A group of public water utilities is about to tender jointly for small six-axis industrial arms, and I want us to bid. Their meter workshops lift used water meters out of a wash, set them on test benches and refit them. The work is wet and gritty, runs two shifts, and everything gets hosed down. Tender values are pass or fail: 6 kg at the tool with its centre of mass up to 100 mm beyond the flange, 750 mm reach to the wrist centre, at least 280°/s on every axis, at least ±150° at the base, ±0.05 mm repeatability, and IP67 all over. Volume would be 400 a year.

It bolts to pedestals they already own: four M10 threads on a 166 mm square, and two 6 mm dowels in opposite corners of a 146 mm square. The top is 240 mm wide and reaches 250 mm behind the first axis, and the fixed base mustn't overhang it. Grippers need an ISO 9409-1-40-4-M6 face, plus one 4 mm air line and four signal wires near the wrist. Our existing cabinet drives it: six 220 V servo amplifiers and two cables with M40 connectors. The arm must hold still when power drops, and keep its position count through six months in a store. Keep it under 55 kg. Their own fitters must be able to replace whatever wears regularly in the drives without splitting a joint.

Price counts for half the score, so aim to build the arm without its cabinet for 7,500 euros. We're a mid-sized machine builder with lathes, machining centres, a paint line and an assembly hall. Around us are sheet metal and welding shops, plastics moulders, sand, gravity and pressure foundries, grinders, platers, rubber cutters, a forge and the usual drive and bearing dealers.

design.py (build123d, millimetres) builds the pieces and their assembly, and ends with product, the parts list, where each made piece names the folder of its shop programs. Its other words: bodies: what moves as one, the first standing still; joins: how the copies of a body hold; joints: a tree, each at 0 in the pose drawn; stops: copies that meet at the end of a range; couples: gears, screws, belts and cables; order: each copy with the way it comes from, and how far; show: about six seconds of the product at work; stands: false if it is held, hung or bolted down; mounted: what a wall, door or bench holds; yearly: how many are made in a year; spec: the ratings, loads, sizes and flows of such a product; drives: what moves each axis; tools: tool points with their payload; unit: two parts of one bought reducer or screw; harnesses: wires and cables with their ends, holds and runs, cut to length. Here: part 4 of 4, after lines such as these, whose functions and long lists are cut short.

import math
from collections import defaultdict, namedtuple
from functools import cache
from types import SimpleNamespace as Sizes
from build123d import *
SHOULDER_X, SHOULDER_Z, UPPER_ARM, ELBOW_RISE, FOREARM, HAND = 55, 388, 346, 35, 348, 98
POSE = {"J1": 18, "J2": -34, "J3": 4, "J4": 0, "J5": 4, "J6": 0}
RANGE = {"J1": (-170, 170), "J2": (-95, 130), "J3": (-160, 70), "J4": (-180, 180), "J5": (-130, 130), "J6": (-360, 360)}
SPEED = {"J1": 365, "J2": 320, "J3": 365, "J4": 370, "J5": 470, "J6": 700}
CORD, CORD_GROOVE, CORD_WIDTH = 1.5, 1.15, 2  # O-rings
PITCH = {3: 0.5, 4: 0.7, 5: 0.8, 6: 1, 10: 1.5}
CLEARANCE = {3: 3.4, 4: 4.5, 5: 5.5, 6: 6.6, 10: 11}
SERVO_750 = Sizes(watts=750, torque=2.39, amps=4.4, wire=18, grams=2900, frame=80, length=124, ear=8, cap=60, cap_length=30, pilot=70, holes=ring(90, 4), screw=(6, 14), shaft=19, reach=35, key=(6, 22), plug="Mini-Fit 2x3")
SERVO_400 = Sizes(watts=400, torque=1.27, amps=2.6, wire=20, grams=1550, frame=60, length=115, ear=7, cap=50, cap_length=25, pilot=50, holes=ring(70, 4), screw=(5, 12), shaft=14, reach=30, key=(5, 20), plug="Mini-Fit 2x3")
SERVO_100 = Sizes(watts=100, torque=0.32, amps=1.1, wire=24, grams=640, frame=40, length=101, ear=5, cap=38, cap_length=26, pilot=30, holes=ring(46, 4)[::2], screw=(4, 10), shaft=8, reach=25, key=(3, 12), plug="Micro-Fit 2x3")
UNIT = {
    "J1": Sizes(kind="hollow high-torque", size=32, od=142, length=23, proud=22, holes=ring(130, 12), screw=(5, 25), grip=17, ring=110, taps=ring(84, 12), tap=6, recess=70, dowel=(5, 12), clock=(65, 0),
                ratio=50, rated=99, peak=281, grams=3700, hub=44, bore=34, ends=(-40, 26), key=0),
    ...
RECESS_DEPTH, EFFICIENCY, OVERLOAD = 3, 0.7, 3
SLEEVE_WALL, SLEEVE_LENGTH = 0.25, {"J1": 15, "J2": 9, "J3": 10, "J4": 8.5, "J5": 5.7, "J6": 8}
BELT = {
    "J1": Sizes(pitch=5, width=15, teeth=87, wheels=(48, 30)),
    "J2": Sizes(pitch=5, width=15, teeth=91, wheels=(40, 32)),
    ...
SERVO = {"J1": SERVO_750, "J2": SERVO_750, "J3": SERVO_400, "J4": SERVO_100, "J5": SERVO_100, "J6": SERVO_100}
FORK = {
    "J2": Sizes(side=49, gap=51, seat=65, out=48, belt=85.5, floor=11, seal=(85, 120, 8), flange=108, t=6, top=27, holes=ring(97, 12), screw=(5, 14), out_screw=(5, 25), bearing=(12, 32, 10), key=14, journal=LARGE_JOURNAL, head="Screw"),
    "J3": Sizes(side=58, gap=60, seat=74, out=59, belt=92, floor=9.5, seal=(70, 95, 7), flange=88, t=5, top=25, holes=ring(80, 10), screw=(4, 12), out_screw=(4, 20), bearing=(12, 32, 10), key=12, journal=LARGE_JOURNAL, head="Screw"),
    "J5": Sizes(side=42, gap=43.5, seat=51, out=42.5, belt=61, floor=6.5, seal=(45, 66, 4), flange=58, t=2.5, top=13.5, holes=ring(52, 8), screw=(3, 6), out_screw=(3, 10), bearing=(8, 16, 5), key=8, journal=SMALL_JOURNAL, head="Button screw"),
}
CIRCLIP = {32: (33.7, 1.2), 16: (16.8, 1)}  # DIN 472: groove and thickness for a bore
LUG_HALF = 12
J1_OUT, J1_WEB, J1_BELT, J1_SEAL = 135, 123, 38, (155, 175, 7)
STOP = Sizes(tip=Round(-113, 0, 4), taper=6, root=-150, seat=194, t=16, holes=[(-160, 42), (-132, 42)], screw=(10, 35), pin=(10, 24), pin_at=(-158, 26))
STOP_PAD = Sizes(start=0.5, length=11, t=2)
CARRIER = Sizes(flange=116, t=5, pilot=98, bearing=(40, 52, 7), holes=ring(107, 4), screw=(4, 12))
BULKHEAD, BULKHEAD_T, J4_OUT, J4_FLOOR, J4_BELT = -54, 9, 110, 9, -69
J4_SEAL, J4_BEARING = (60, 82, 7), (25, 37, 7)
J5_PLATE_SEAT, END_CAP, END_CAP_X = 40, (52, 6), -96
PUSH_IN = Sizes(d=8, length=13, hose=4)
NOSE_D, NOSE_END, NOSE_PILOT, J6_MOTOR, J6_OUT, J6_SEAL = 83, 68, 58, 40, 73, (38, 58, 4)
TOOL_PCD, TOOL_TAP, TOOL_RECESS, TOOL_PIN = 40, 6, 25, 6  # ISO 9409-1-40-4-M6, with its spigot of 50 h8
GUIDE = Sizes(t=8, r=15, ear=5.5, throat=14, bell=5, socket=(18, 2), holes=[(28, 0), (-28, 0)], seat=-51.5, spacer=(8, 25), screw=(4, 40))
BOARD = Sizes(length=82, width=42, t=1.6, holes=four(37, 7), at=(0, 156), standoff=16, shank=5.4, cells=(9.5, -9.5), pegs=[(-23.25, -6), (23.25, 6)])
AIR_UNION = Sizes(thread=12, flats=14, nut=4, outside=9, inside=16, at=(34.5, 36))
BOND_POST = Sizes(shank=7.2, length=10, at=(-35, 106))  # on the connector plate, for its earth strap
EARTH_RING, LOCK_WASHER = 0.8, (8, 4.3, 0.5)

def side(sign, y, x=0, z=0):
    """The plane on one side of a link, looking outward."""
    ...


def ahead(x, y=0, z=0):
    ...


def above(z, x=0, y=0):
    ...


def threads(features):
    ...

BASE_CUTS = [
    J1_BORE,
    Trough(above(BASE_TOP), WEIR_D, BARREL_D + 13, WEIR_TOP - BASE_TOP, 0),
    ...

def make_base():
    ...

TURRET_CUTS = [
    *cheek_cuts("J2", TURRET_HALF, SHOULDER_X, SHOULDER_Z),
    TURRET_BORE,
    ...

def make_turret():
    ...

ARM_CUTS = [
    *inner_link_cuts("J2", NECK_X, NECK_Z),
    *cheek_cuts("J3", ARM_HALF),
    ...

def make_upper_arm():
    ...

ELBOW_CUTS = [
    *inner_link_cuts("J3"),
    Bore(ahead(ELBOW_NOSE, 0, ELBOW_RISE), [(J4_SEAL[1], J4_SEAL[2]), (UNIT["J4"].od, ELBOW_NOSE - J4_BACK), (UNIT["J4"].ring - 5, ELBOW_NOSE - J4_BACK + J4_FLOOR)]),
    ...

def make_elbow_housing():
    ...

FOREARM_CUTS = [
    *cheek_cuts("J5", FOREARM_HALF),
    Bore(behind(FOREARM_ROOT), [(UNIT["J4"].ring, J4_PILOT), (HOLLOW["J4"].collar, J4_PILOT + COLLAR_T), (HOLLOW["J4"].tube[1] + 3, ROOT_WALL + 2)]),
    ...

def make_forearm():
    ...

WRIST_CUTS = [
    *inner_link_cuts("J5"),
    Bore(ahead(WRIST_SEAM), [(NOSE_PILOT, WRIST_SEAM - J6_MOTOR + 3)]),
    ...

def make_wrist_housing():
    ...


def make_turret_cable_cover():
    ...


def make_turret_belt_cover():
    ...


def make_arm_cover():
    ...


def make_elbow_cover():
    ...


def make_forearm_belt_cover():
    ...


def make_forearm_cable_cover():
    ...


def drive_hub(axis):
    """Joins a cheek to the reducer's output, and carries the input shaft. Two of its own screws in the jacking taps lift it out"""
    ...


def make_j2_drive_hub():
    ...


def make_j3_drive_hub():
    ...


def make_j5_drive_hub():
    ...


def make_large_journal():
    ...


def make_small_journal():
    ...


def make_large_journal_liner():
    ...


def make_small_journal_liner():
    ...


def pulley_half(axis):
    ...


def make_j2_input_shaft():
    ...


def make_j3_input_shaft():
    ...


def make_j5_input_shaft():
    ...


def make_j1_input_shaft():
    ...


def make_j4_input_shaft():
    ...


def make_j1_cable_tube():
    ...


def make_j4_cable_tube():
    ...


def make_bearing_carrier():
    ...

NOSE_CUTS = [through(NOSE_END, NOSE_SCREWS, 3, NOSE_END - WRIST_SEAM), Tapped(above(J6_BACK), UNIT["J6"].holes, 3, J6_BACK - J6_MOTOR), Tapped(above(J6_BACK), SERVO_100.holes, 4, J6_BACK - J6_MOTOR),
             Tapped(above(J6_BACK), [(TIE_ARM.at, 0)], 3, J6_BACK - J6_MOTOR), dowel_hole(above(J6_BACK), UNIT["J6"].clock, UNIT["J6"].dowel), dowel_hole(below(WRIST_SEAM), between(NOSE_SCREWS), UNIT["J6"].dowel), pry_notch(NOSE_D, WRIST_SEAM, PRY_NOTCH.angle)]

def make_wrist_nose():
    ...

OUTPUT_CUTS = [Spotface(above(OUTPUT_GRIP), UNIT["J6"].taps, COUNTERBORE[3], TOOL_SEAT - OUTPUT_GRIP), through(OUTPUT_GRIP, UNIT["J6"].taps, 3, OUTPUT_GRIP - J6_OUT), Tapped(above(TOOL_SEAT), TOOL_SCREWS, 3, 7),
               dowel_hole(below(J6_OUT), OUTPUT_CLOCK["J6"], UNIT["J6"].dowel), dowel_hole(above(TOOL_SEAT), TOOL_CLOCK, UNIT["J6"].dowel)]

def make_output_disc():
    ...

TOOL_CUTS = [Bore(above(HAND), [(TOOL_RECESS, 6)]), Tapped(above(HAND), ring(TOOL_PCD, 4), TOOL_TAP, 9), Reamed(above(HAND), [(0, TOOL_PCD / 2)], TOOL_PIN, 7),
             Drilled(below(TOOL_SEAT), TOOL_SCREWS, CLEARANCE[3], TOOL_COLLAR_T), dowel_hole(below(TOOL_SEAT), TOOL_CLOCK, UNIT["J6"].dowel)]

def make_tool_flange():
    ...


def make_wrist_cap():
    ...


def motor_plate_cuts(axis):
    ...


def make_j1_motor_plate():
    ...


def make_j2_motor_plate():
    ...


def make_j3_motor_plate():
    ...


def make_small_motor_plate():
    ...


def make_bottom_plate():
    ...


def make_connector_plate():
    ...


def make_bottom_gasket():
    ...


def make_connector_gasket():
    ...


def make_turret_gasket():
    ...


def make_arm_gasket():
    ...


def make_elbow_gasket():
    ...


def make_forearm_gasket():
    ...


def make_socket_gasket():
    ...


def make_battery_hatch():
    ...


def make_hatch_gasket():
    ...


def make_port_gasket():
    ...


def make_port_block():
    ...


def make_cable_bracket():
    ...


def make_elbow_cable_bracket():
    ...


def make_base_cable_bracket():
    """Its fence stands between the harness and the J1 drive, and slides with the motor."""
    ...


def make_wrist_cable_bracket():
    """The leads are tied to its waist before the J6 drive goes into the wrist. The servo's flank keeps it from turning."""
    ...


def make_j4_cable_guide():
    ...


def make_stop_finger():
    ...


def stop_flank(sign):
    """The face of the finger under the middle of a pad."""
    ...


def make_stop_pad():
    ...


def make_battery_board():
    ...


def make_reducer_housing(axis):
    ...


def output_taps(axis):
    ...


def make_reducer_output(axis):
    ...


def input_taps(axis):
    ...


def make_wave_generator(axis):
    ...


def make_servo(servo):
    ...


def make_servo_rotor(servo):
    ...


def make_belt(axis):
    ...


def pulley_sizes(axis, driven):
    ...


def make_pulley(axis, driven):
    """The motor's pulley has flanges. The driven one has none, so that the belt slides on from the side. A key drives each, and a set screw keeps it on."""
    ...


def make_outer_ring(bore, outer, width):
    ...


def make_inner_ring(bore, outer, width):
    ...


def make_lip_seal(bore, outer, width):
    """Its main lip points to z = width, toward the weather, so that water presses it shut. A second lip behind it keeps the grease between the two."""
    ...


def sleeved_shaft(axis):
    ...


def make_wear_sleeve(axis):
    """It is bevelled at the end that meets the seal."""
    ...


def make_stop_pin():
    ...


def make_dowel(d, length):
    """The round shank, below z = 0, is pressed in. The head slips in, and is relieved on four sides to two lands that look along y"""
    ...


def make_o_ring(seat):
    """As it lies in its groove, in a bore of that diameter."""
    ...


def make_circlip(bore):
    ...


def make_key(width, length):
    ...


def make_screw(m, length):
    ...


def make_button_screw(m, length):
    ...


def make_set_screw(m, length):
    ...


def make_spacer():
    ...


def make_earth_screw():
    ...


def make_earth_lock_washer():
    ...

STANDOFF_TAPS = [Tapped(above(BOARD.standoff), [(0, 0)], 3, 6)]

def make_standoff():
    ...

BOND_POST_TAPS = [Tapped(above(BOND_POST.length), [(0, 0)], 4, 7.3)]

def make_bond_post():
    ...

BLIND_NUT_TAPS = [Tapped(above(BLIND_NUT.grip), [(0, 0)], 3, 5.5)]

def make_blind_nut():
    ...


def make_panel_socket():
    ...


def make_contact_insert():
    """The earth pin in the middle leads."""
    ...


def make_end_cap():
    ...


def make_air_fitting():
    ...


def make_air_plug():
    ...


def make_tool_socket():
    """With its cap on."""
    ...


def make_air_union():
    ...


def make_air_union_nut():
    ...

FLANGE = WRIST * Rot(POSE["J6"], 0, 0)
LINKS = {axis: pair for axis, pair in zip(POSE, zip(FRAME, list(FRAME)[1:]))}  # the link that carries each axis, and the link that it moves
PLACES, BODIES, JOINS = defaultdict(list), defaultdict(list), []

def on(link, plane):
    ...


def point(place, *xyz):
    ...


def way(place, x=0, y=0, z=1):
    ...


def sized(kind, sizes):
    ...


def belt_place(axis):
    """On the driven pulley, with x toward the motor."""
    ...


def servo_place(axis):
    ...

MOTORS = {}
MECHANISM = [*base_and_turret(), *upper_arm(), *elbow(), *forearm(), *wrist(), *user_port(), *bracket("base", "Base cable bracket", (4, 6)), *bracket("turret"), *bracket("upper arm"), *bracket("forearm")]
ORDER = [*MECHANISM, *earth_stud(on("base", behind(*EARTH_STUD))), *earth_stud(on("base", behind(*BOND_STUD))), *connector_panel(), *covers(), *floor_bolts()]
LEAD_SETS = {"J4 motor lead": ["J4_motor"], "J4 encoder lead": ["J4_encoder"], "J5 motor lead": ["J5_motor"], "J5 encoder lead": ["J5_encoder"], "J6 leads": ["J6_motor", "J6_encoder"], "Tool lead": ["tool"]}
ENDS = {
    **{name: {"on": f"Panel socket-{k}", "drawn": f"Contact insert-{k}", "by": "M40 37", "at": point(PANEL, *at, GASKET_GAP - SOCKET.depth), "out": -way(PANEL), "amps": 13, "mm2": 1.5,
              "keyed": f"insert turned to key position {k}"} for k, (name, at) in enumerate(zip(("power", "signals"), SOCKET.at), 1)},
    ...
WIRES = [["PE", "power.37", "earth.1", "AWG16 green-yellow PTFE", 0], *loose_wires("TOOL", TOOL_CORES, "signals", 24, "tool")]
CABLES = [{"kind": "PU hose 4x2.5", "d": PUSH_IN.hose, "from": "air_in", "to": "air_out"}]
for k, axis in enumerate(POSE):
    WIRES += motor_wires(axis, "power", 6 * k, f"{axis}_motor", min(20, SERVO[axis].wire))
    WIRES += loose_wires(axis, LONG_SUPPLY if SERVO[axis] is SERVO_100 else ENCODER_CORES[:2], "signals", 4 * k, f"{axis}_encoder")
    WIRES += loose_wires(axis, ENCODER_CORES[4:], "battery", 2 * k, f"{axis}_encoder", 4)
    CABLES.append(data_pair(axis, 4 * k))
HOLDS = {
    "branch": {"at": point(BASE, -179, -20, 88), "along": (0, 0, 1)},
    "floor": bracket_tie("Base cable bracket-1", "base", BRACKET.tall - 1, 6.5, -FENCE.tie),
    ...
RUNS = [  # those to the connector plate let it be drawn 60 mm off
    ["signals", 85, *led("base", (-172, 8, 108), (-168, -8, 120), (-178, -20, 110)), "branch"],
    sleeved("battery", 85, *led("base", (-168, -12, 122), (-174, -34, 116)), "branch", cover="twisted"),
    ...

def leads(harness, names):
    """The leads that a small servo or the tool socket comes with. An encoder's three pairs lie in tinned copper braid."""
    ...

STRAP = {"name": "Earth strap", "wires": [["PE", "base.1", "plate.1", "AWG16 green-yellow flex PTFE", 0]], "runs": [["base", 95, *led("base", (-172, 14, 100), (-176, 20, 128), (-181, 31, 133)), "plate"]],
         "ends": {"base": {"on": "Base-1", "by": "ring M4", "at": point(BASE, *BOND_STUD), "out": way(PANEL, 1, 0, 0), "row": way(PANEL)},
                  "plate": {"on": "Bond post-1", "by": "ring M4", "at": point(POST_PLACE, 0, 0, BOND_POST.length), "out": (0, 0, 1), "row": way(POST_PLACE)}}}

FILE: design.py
ARM_HARNESS = {"name": "Arm harness", "ends": ENDS, "holds": HOLDS, "runs": RUNS, "wires": WIRES, "cables": CABLES}
HARNESSES = [{**harness, "after": MECHANISM[-1]["put"][-1]} for harness in (ARM_HARNESS, *(leads(*entry) for entry in LEAD_SETS.items()), STRAP)]


def copies(name, piece):
    return [place * piece for place in PLACES[name]]


if __name__ == "__main__":
    assembly = Compound(children=[
        *copies("Base", make_base()),  # Base
        *copies("Lip seal 155x175x7", make_lip_seal(155, 175, 7)),  # Lip seal 155x175x7
        *copies("Dowel 5x12", make_dowel(5, 12)),  # Dowel 5x12
        *copies("Stop pin", make_stop_pin()),  # Stop pin
        *copies("Stop finger", make_stop_finger()),  # Stop finger
        *copies("Stop pad", make_stop_pad()),  # Stop pad
        *copies("Turret", make_turret()),  # Turret
        *copies("J1 cable tube", make_j1_cable_tube()),  # J1 cable tube
        *copies("J1 wear sleeve", make_wear_sleeve("J1")),  # J1 wear sleeve
        *copies("J1 reducer housing", make_reducer_housing("J1")),  # J1 reducer housing
        *copies("J1 reducer output", make_reducer_output("J1")),  # J1 reducer output
        *copies("J1 wave generator", make_wave_generator("J1")),  # J1 wave generator
        *copies("J1 input shaft", make_j1_input_shaft()),  # J1 input shaft
        *copies("Bearing carrier", make_bearing_carrier()),  # Bearing carrier
        *copies("Bearing 40x52x7 outer ring", make_outer_ring(40, 52, 7)),  # Bearing 40x52x7 outer ring
        *copies("Bearing 40x52x7 inner ring", make_inner_ring(40, 52, 7)),  # Bearing 40x52x7 inner ring
        *copies("Key 3x16", make_key(3, 16)),  # Key 3x16
        *copies("J1 motor plate", make_j1_motor_plate()),  # J1 motor plate
        *copies("Servo 750 W", make_servo(SERVO_750)),  # Servo 750 W
        *copies("Servo 750 W rotor", make_servo_rotor(SERVO_750)),  # Servo 750 W rotor
        *copies("J1 motor pulley", make_pulley("J1", driven=False)),  # J1 motor pulley
        *copies("J1 belt", make_belt("J1")),  # J1 belt
        *copies("J1 driven pulley", make_pulley("J1", driven=True)),  # J1 driven pulley
        *copies("Upper arm", make_upper_arm()),  # Upper arm
        *copies("J2 reducer housing", make_reducer_housing("J2")),  # J2 reducer housing
        *copies("J2 reducer output", make_reducer_output("J2")),  # J2 reducer output
        *copies("J2 wave generator", make_wave_generator("J2")),  # J2 wave generator
        *copies("J2 wear sleeve", make_wear_sleeve("J2")),  # J2 wear sleeve
        *copies("Lip seal 85x120x8", make_lip_seal(85, 120, 8)),  # Lip seal 85x120x8
        *copies("Bearing 50x65x7 outer ring", make_outer_ring(50, 65, 7)),  # Bearing 50x65x7 outer ring
        *copies("Bearing 50x65x7 inner ring", make_inner_ring(50, 65, 7)),  # Bearing 50x65x7 inner ring
        *copies("Lip seal 55x72x7", make_lip_seal(55, 72, 7)),  # Lip seal 55x72x7
        *copies("J2 input shaft", make_j2_input_shaft()),  # J2 input shaft
        *copies("Bearing 12x32x10 outer ring", make_outer_ring(12, 32, 10)),  # Bearing 12x32x10 outer ring
        *copies("Bearing 12x32x10 inner ring", make_inner_ring(12, 32, 10)),  # Bearing 12x32x10 inner ring
        *copies("Key 4x14", make_key(4, 14)),  # Key 4x14
        *copies("J2 drive hub", make_j2_drive_hub()),  # J2 drive hub
        *copies("Circlip 32", make_circlip(32)),  # Circlip 32
        *copies("O-ring for 85", make_o_ring(85)),  # O-ring for 85
        *copies("Large journal", make_large_journal()),  # Large journal
        *copies("Large journal liner", make_large_journal_liner()),  # Large journal liner
        *copies("O-ring for 56", make_o_ring(56)),  # O-ring for 56
        *copies("J2 motor plate", make_j2_motor_plate()),  # J2 motor plate
        *copies("J2 motor pulley", make_pulley("J2", driven=False)),  # J2 motor pulley
        *copies("J2 belt", make_belt("J2")),  # J2 belt
        *copies("J2 driven pulley", make_pulley("J2", driven=True)),  # J2 driven pulley
        *copies("Elbow housing", make_elbow_housing()),  # Elbow housing
        *copies("J3 reducer housing", make_reducer_housing("J3")),  # J3 reducer housing
        *copies("J3 reducer output", make_reducer_output("J3")),  # J3 reducer output
        *copies("J3 wave generator", make_wave_generator("J3")),  # J3 wave generator
        *copies("J3 wear sleeve", make_wear_sleeve("J3")),  # J3 wear sleeve
        *copies("Dowel 4x10", make_dowel(4, 10)),  # Dowel 4x10
        *copies("Lip seal 70x95x7", make_lip_seal(70, 95, 7)),  # Lip seal 70x95x7
        *copies("J4 reducer housing", make_reducer_housing("J4")),  # J4 reducer housing
        *copies("J4 reducer output", make_reducer_output("J4")),  # J4 reducer output
        *copies("J4 wave generator", make_wave_generator("J4")),  # J4 wave generator
        *copies("J4 wear sleeve", make_wear_sleeve("J4")),  # J4 wear sleeve
        *copies("Dowel 3x8", make_dowel(3, 8)),  # Dowel 3x8
        *copies("J3 input shaft", make_j3_input_shaft()),  # J3 input shaft
        *copies("Key 4x12", make_key(4, 12)),  # Key 4x12
        *copies("J3 drive hub", make_j3_drive_hub()),  # J3 drive hub
        *copies("O-ring for 70", make_o_ring(70)),  # O-ring for 70
        *copies("J3 motor plate", make_j3_motor_plate()),  # J3 motor plate
        *copies("Servo 400 W", make_servo(SERVO_400)),  # Servo 400 W
        *copies("Servo 400 W rotor", make_servo_rotor(SERVO_400)),  # Servo 400 W rotor
        *copies("J3 motor pulley", make_pulley("J3", driven=False)),  # J3 motor pulley
        *copies("J3 belt", make_belt("J3")),  # J3 belt
        *copies("J3 driven pulley", make_pulley("J3", driven=True)),  # J3 driven pulley
        *copies("J4 input shaft", make_j4_input_shaft()),  # J4 input shaft
        *copies("Lip seal 60x82x7", make_lip_seal(60, 82, 7)),  # Lip seal 60x82x7
        *copies("Bearing 25x37x7 outer ring", make_outer_ring(25, 37, 7)),  # Bearing 25x37x7 outer ring
        *copies("Bearing 25x37x7 inner ring", make_inner_ring(25, 37, 7)),  # Bearing 25x37x7 inner ring
        *copies("Key 3x10", make_key(3, 10)),  # Key 3x10
        *copies("Elbow cable bracket", make_elbow_cable_bracket()),  # Elbow cable bracket
        *copies("Small motor plate", make_small_motor_plate()),  # Small motor plate
        *copies("Servo 100 W", make_servo(SERVO_100)),  # Servo 100 W
        *copies("Servo 100 W rotor", make_servo_rotor(SERVO_100)),  # Servo 100 W rotor
        *copies("J4 motor pulley", make_pulley("J4", driven=False)),  # J4 motor pulley
        *copies("J4 belt", make_belt("J4")),  # J4 belt
        *copies("J4 driven pulley", make_pulley("J4", driven=True)),  # J4 driven pulley
        *copies("Forearm", make_forearm()),  # Forearm
        *copies("J4 cable tube", make_j4_cable_tube()),  # J4 cable tube
        *copies("End cap", make_end_cap()),  # End cap
        *copies("Spacer", make_spacer()),  # Spacer
        *copies("J4 cable guide", make_j4_cable_guide()),  # J4 cable guide
        *copies("Wrist nose", make_wrist_nose()),  # Wrist nose
        *copies("Wrist cable bracket", make_wrist_cable_bracket()),  # Wrist cable bracket
        *copies("J6 reducer housing", make_reducer_housing("J6")),  # J6 reducer housing
        *copies("J6 reducer output", make_reducer_output("J6")),  # J6 reducer output
        *copies("J6 wave generator", make_wave_generator("J6")),  # J6 wave generator
        *copies("J6 wear sleeve", make_wear_sleeve("J6")),  # J6 wear sleeve
        *copies("Dowel 3x6", make_dowel(3, 6)),  # Dowel 3x6
        *copies("Lip seal 38x58x4", make_lip_seal(38, 58, 4)),  # Lip seal 38x58x4
        *copies("O-ring for 58", make_o_ring(58)),  # O-ring for 58
        *copies("Wrist housing", make_wrist_housing()),  # Wrist housing
        *copies("J5 reducer housing", make_reducer_housing("J5")),  # J5 reducer housing
        *copies("J5 reducer output", make_reducer_output("J5")),  # J5 reducer output
        *copies("J5 wave generator", make_wave_generator("J5")),  # J5 wave generator
        *copies("J5 wear sleeve", make_wear_sleeve("J5")),  # J5 wear sleeve
        *copies("Lip seal 45x66x4", make_lip_seal(45, 66, 4)),  # Lip seal 45x66x4
        *copies("Bearing 30x42x7 outer ring", make_outer_ring(30, 42, 7)),  # Bearing 30x42x7 outer ring
        *copies("Bearing 30x42x7 inner ring", make_inner_ring(30, 42, 7)),  # Bearing 30x42x7 inner ring
        *copies("Lip seal 35x47x5", make_lip_seal(35, 47, 5)),  # Lip seal 35x47x5
        *copies("Wrist cap", make_wrist_cap()),  # Wrist cap
        *copies("O-ring for 47", make_o_ring(47)),  # O-ring for 47
        *copies("Output disc", make_output_disc()),  # Output disc
        *copies("J5 input shaft", make_j5_input_shaft()),  # J5 input shaft
        *copies("Bearing 8x16x5 outer ring", make_outer_ring(8, 16, 5)),  # Bearing 8x16x5 outer ring
        *copies("Bearing 8x16x5 inner ring", make_inner_ring(8, 16, 5)),  # Bearing 8x16x5 inner ring
        *copies("Key 3x8", make_key(3, 8)),  # Key 3x8
        *copies("J5 drive hub", make_j5_drive_hub()),  # J5 drive hub
        *copies("Circlip 16", make_circlip(16)),  # Circlip 16
        *copies("O-ring for 45", make_o_ring(45)),  # O-ring for 45
        *copies("Small journal", make_small_journal()),  # Small journal
        *copies("Small journal liner", make_small_journal_liner()),  # Small journal liner
        *copies("O-ring for 36", make_o_ring(36)),  # O-ring for 36
        *copies("J5 motor pulley", make_pulley("J5", driven=False)),  # J5 motor pulley
        *copies("J5 belt", make_belt("J5")),  # J5 belt
        *copies("J5 driven pulley", make_pulley("J5", driven=True)),  # J5 driven pulley
        *copies("Tool flange", make_tool_flange()),  # Tool flange
        *copies("Port block", make_port_block()),  # Port block
        *copies("Air fitting", make_air_fitting()),  # Air fitting
        *copies("Air plug", make_air_plug()),  # Air plug
        *copies("Tool socket", make_tool_socket()),  # Tool socket
        *copies("Port gasket", make_port_gasket()),  # Port gasket
        *copies("Base cable bracket", make_base_cable_bracket()),  # Base cable bracket
        *copies("Cable bracket", make_cable_bracket()),  # Cable bracket
        *copies("Earth lock washer", make_earth_lock_washer()),  # Earth lock washer
        *copies("Earth screw", make_earth_screw()),  # Earth screw
        *copies("Connector plate", make_connector_plate()),  # Connector plate
        *copies("Standoff", make_standoff()),  # Standoff
        *copies("Blind nut", make_blind_nut()),  # Blind nut
        *copies("Bond post", make_bond_post()),  # Bond post
        *copies("Air union", make_air_union()),  # Air union
        *copies("Air union nut", make_air_union_nut()),  # Air union nut
        *copies("Socket gasket", make_socket_gasket()),  # Socket gasket
        *copies("Panel socket", make_panel_socket()),  # Panel socket
        *copies("Contact insert", make_contact_insert()),  # Contact insert
        *copies("Battery board", make_battery_board()),  # Battery board
        *copies("Connector gasket", make_connector_gasket()),  # Connector gasket
        *copies("Bottom gasket", make_bottom_gasket()),  # Bottom gasket
        *copies("Bottom plate", make_bottom_plate()),  # Bottom plate
        *copies("Hatch gasket", make_hatch_gasket()),  # Hatch gasket
        *copies("Battery hatch", make_battery_hatch()),  # Battery hatch
        *copies("Turret gasket", make_turret_gasket()),  # Turret gasket
        *copies("Turret belt cover", make_turret_belt_cover()),  # Turret belt cover
        *copies("Arm gasket", make_arm_gasket()),  # Arm gasket
        *copies("Arm cover", make_arm_cover()),  # Arm cover
        *copies("Forearm gasket", make_forearm_gasket()),  # Forearm gasket
        *copies("Forearm belt cover", make_forearm_belt_cover()),  # Forearm belt cover
        *copies("Turret cable cover", make_turret_cable_cover()),  # Turret cable cover
        *copies("Forearm cable cover", make_forearm_cable_cover()),  # Forearm cable cover
        *copies("Elbow gasket", make_elbow_gasket()),  # Elbow gasket
        *copies("Elbow cover", make_elbow_cover()),  # Elbow cover
        *copies("Screw M5x25", make_screw(5, 25)),  # Screw M5x25
        *copies("Screw M4x10", make_screw(4, 10)),  # Screw M4x10
        *copies("Screw M6x20", make_screw(6, 20)),  # Screw M6x20
        *copies("Screw M4x12", make_screw(4, 12)),  # Screw M4x12
        *copies("Screw M6x14", make_screw(6, 14)),  # Screw M6x14
        *copies("Set screw M4x4", make_set_screw(4, 4)),  # Set screw M4x4
        *copies("Button screw M5x14", make_button_screw(5, 14)),  # Button screw M5x14
        *copies("Screw M6x45", make_screw(6, 45)),  # Screw M6x45
        *copies("Screw M5x35", make_screw(5, 35)),  # Screw M5x35
        *copies("Screw M5x14", make_screw(5, 14)),  # Screw M5x14
        *copies("Screw M4x20", make_screw(4, 20)),  # Screw M4x20
        *copies("Screw M5x12", make_screw(5, 12)),  # Screw M5x12
        *copies("Screw M3x8", make_screw(3, 8)),  # Screw M3x8
        *copies("Screw M4x8", make_screw(4, 8)),  # Screw M4x8
        *copies("Set screw M3x3", make_set_screw(3, 3)),  # Set screw M3x3
        *copies("Screw M3x10", make_screw(3, 10)),  # Screw M3x10
        *copies("Screw M4x14", make_screw(4, 14)),  # Screw M4x14
        *copies("Screw M4x40", make_screw(4, 40)),  # Screw M4x40
        *copies("Screw M3x16", make_screw(3, 16)),  # Screw M3x16
        *copies("Screw M3x30", make_screw(3, 30)),  # Screw M3x30
        *copies("Button screw M3x6", make_button_screw(3, 6)),  # Button screw M3x6
        *copies("Screw M4x6", make_screw(4, 6)),  # Screw M4x6
        *copies("Screw M3x6", make_screw(3, 6)),  # Screw M3x6
        *copies("Screw M3x12", make_screw(3, 12)),  # Screw M3x12
        *copies("Button screw M4x10", make_button_screw(4, 10)),  # Button screw M4x10
        *copies("Button screw M3x8", make_button_screw(3, 8)),  # Button screw M3x8
        *copies("Screw M4x16", make_screw(4, 16)),  # Screw M4x16
        *copies("Screw M10x30", make_screw(10, 30)),  # Screw M10x30
        *copies("Screw M10x35", make_screw(10, 35)),  # Screw M10x35
    ])

ORANGE, CAST, WROUGHT = "#e8431f paint", "aluminium A356", "aluminium 6061-T6"
STANDARD = {"Screw": "ISO4762", "Button screw": "ISO7380", "Set screw": "ISO4026"}


def made(names, material, finish):
    return {name: {"folder": name.lower().replace(" ", "_"), "material": material, "finish": finish} for name in names}


def bought(name, material, finish, grams, **more):
    return {"bought": name, "material": material, "finish": finish, "grams": round(grams, 1), **more}


def ring_grams(bore, outer, width, density):
    return math.pi / 4 * (outer**2 - bore**2) * width * density / 1000


def axial_thread(male, d, pitch, end):
    return {"male": male, "d": d, "pitch": pitch, "from": (0, 0, 0), "to": (0, 0, end)}


def piece_list():
    stud, inlet = [axial_thread(True, 5, PITCH[5], -4)], "male flange inlet M40, 37 crimp pins size 16 with leading earth, 250 V 13 A, IP67"
    pieces = {
        **made(["Base", "Turret", "Upper arm", "Elbow housing", "Forearm", "Wrist housing"], CAST, ORANGE),
        **made(["Turret belt cover", "Turret cable cover", "Arm cover", "Elbow cover", "Forearm belt cover", "Forearm cable cover"], CAST, ORANGE),
        **made(["Wrist nose", "Output disc", "Wrist cap", "Bottom plate", "Connector plate", "Battery hatch"], WROUGHT, ORANGE),
        **made(["Port block"], WROUGHT, "black anodised aluminium"),
        **made(["Tool flange"], "steel C45", "blackened steel"),
        **made(["J2 drive hub", "J3 drive hub", "J5 drive hub"], "steel C45", "zinc steel"),
        **made(["Large journal", "Small journal"], "stainless steel 420", "ground steel"),
        **made(["Stop finger"], "stainless steel 304", "grey steel"),
        **made([f"{axis} input shaft" for axis in BELT], "alloy steel 42CrMo4", "blackened steel"),
        **made(["J1 motor plate", "J2 motor plate", "J3 motor plate", "Small motor plate"], "mild steel S235", "zinc steel"),
        **made(["Cable bracket", "Base cable bracket", "Elbow cable bracket", "Wrist cable bracket"], "steel DC01", "zinc steel"),
        **made(["Bearing carrier", "J4 cable tube"], WROUGHT, "aluminium"),
        **made(["J1 cable tube", "J4 cable guide", "Large journal liner", "Small journal liner"], "acetal (POM)", "white plastic"),
        **made(["Bottom gasket", "Connector gasket", "Turret gasket", "Arm gasket", "Elbow gasket", "Forearm gasket"], "rubber NBR", "#c8381a rubber"),
        **made(["Socket gasket", "Stop pad"], "rubber NBR", "black rubber"),
        **made(["Hatch gasket", "Port gasket"], "foam", "black rubber"),  # closed-cell EPDM
        **made(["Battery board"], "FR4", "green"),
        "End cap": bought(f"sealing end cap {END_CAP[0]} x {END_CAP[1]}, NBR on steel", "rubber", "black rubber", 12),
        "Air fitting": bought(f"push-in fitting M5 for {PUSH_IN.hose} mm hose, with sealing ring", "brass", "nickel", 3, threads=stud),
        "Air plug": bought("blanking plug M5, with sealing ring", "steel", "blackened steel", 1.4, threads=stud),
        "Tool socket": bought("panel socket M5, 4 poles, 60 V 1 A, IP67, with sealing ring, cap and potted leads", "brass", "black plastic", 3, threads=stud),
        "Air union": bought(f"push-in bulkhead union M12 x 1 for {PUSH_IN.hose} mm hose, with sealing ring", "brass", "nickel", 16, threads=[axial_thread(True, AIR_UNION.thread, 1, -AIR_UNION.inside)]),
        "Air union nut": bought("lock nut M12 x 1", "brass", "nickel", 2, threads=[axial_thread(False, AIR_UNION.thread, 1, AIR_UNION.nut)]),
        "Bond post": bought(f"blind self-clinching standoff M4 x {BOND_POST.length}", "steel", "zinc steel", 2.5, threads=threads(BOND_POST_TAPS)),
        "Stop pin": bought("dowel pin ISO 8734 {} x {}, hardened stainless steel".format(*STOP.pin), "stainless steel 420", "ground steel", ring_grams(0, *STOP.pin, 7.8)),
        "Spacer": bought("plain round spacer for M4, {} x {}".format(*GUIDE.spacer), "aluminium", "aluminium", ring_grams(CLEARANCE[4], *GUIDE.spacer, 2.7)),
        "Blind nut": bought("blind self-clinching nut M3", "steel", "zinc steel", 1.8, threads=threads(BLIND_NUT_TAPS)),
        "Earth screw": {"bought": "ISO4762 M4x8", "finish": "zinc steel"},
        "Earth lock washer": bought("serrated lock washer DIN 6798 A 4.3", "spring steel", "zinc steel", ring_grams(LOCK_WASHER[1], LOCK_WASHER[0], LOCK_WASHER[2], 7.85)),
        "Standoff": bought(f"blind self-clinching standoff M3 x {BOARD.standoff}", "steel", "zinc steel", 2.5, threads=threads(STANDOFF_TAPS)),
        "Panel socket": bought(inlet, "zinc", "nickel", 90),
        "Contact insert": bought(inlet, "PBT-GF30 V0", "black plastic", 35),
    }
    tapped = {"Base": BASE_CUTS, "Turret": TURRET_CUTS, "Upper arm": ARM_CUTS, "Elbow housing": ELBOW_CUTS, "Forearm": FOREARM_CUTS, "Wrist housing": WRIST_CUTS, "Wrist nose": NOSE_CUTS, "Output disc": OUTPUT_CUTS,
              "Tool flange": TOOL_CUTS, "Small motor plate": motor_plate_cuts("J4"), **{f"{axis} motor plate": motor_plate_cuts(axis) for axis in ("J1", "J2", "J3")},
              **{f"{axis} drive hub": drive_hub(axis)[1] for axis in FORK}}
    for name, cuts in tapped.items():
        pieces[name]["threads"] = threads(cuts)
    for servo in SERVO.values():
        name = f"AC servo motor {servo.watts} W, {servo.frame} frame, 220 V {servo.amps} A, {servo.torque} N m, 6000 rpm, with 24 V brake and 17-bit absolute encoder"
        pieces[f"Servo {servo.watts} W"] = bought(name, "aluminium", "black paint", 0.8 * servo.grams)
        pieces[f"Servo {servo.watts} W rotor"] = bought(name, "steel", "bright steel", 0.2 * servo.grams)
    for axis, unit in UNIT.items():
        name = f"sealed strain wave reducer with crossed roller output and input bearings, {unit.kind} size {unit.size}, {unit.ratio} to 1, {unit.rated} N m, input bore {unit.bore}"
        output = 0.2 if axis in FORK else 0.3  # its share of the mass
        pieces[f"{axis} reducer housing"] = bought(name, "alloy steel", "grey steel", (0.85 - output) * unit.grams)
        pieces[f"{axis} reducer output"] = bought(name, "bearing steel", "bright steel", output * unit.grams, threads=threads(output_taps(axis)))
        pieces[f"{axis} wave generator"] = bought(name, "alloy steel", "bright steel", 0.15 * unit.grams, threads=threads(input_taps(axis)))
        shaft, length = sleeved_shaft(axis), SLEEVE_LENGTH[axis]
        pieces[f"{axis} wear sleeve"] = bought(f"thin-wall shaft wear sleeve for a {shaft} shaft, {length} long, hard stainless steel, plunge ground", "stainless steel", "ground steel", ring_grams(shaft, shaft + 2 * SLEEVE_WALL, length, 7.9))
    for axis, belt in BELT.items():
        length = belt.pitch * belt.teeth
        pieces[f"{axis} belt"] = bought(f"timing belt round-tooth {belt.pitch} mm, {belt.width} wide, endless, {length} long, {belt.teeth} teeth", "rubber", "black rubber", length * belt.width * belt.pitch / 1300, flexible=True)
        for driven, role in ((True, "driven"), (False, "motor")):
            size = pulley_sizes(axis, driven)
            name = "flanged " * (not driven) + f"timing pulley HTD {belt.pitch}M, {size.teeth} teeth, {belt.width} mm belt, finished bore {size.bore}, keyway"
            pieces[f"{axis} {role} pulley"] = bought(name, "aluminium 6061", "aluminium", ring_grams(size.bore, 2 * size.tip, 2 * pulley_half(axis), 2.6), threads=threads(size.taps))
    for sizes in {CARRIER.bearing, J4_BEARING, *(size.bearing for fork in FORK.values() for size in (fork, fork.journal))}:
        for part, share in (("outer", 3.6), ("inner", 2)):
            pieces[f"{sized('Bearing ', sizes)} {part} ring"] = bought("sealed deep groove ball bearing {} x {} x {}, C3".format(*sizes), "bearing steel", "ground steel", ring_grams(*sizes, share))
    # Most seals are narrower than those of DIN 3760, and are ordered to size
    for sizes in {J1_SEAL, J4_SEAL, J6_SEAL, *(size.seal for fork in FORK.values() for size in (fork, fork.journal))}:
        pieces[sized("Lip seal ", sizes)] = bought("double-lip rotary shaft seal {} x {} x {}, FKM, stainless spring".format(*sizes), "rubber FKM", "black rubber", ring_grams(*sizes, 1.5))
    for name in PLACES:
        kind, _, size = name.rpartition(" ")
        if kind in STANDARD:
            pieces[name] = {"bought": f"{STANDARD[kind]} {size}", "finish": "blackened steel"}
        elif kind == "O-ring for":
            pieces[name] = {"bought": f"ORING {float(size) - 2 * CORD:g}x{CORD}", "material": "rubber NBR", "finish": "black rubber"}
        elif kind == "Key":
            pieces[name] = bought(f"parallel key DIN 6885 A {size[0]}x{size}", "steel", "bright steel", int(size[0]) ** 2 * int(size[2:]) * 0.0073)
        elif kind == "Dowel":
            pieces[name] = bought(f"diamond dowel pin {size}, hardened, with press-fit shank and relieved slip-fit head", "steel", "ground steel", ring_grams(0, *map(int, size.split("x")), 7.85))
        elif kind == "Circlip":
            pieces[name] = bought(f"internal circlip DIN 472 {size}", "spring steel", "blackened steel", ring_grams(0.82 * int(size), *CIRCLIP[int(size)], 7), flexible=True)
    pieces["Screw M10x30"]["hosted"] = True
    return pieces


AXIS = {"J1": on("base", above(J1_OUT)), "J2": on("turret", side(1, 0, SHOULDER_X, SHOULDER_Z)), "J3": on("upper arm", side(1, 0)),
        "J4": on("elbow", ahead(J4_OUT, 0, ELBOW_RISE)), "J5": on("forearm", side(1, 0)), "J6": on("wrist", ahead(J6_OUT))}


PAD_EDGE = stop_flank(1).from_local_coords((STOP_PAD.length / 2, 0, STOP_PAD.t))
J1_STOP = math.degrees(math.atan2(PAD_EDGE.Y, PAD_EDGE.X) - math.asin(LUG_HALF / math.hypot(PAD_EDGE.X, PAD_EDGE.Y)))


def hinge(name, axis, body, at, **more):
    return {"name": name, "type": "hinge", "on": LINKS[axis][0], "moves": body, "at": at.position, "axis": way(AXIS[axis]), **more}


def unit_ratio(axis):
    """Where the housing is held the output turns against the input; where the output is held, the housing turns with it."""
    return -UNIT[axis].ratio if axis in ("J4", "J6") else UNIT[axis].ratio + 1

def drive(axis):
    wheels = BELT[axis].wheels if axis in BELT else (1, 1)
    torque = SERVO[axis].torque * abs(unit_ratio(axis)) * wheels[0] / wheels[1] * EFFICIENCY
    return {"joint": axis, "by": MOTORS[axis], "rated": round(min(UNIT[axis].rated, torque), 1), "peak": round(min(UNIT[axis].peak, OVERLOAD * torque), 1), "speed": SPEED[axis], "brake": True}


def move(seconds, *angles):
    return {"move": {axis: angle - POSE[axis] for axis, angle in zip(POSE, angles)}, "seconds": seconds}


product = {
    "name": "Sealed six-axis industrial arm, 6 kg, 750 mm",
    "yearly": 400,
    "pieces": piece_list(),
    "bodies": dict(BODIES),
    "joins": JOINS,
    "joints": [
        *(hinge(axis, axis, LINKS[axis][1], AXIS[axis], range=[end - POSE[axis] for end in RANGE[axis]]) for axis in POSE),
        *(hinge(f"{axis} input", axis, f"{axis} input", belt_place(axis)) for axis in BELT),
        *(hinge(f"{axis} motor", axis, f"{axis} motor", servo_place(axis)) for axis in POSE),
    ],
    "couples": [
        *({"follows": f"{axis} input" if axis in BELT else f"{axis} motor", "drive": axis, "ratio": unit_ratio(axis), "unit": True,
           "between": [f"{axis} wave generator-1", f"{axis} reducer {'output' if unit_ratio(axis) < 0 else 'housing'}-1"]} for axis in POSE),
        *({"follows": f"{axis} motor", "drive": f"{axis} input", "between": [f"{axis} motor pulley-1", f"{axis} driven pulley-1"], "belt": f"{axis} belt-1"} for axis in BELT),
    ],
    "drives": [drive(axis) for axis in POSE],
    "tools": [{"on": "Tool flange-1", "at": point(FLANGE, HAND, 0, 0), "payload_kg": 6}],
    "harnesses": HARNESSES,
    "order": ORDER,
    "show": [
        move(1.2, -60, 20, 10, 0, 60, 0), move(0.6, -60, 42, 18, 0, 30, 90), move(0.6, -60, 10, -5, 0, 85, 90),
        move(1.2, 30, -10, -30, 120, -60, -120), move(1.1, 115, 15, 5, 0, 70, -270), move(0.6, 115, 40, 15, 0, 35, -270), move(1.2, *POSE.values()),
    ],
    "stops": [{"joint": "J1", "at": sign * J1_STOP - POSE["J1"], "between": ["Turret-1", f"Stop pad-{k}"]} for k, sign in enumerate((1, -1), 1)],
    "stands": False,
    "mounted": ["Base-1", "Screw M10x30-1", "Screw M10x30-2", "Screw M10x30-3", "Screw M10x30-4"],
    "spec": {"grams": 47000, "volts": 220, "ip": 67, "mates": [["Tool flange-1", f"PCD {TOOL_PCD}"]], "loads": [{"on": "Tool flange-1", "newtons": 60, "way": [0, 0, -1]}]},
}
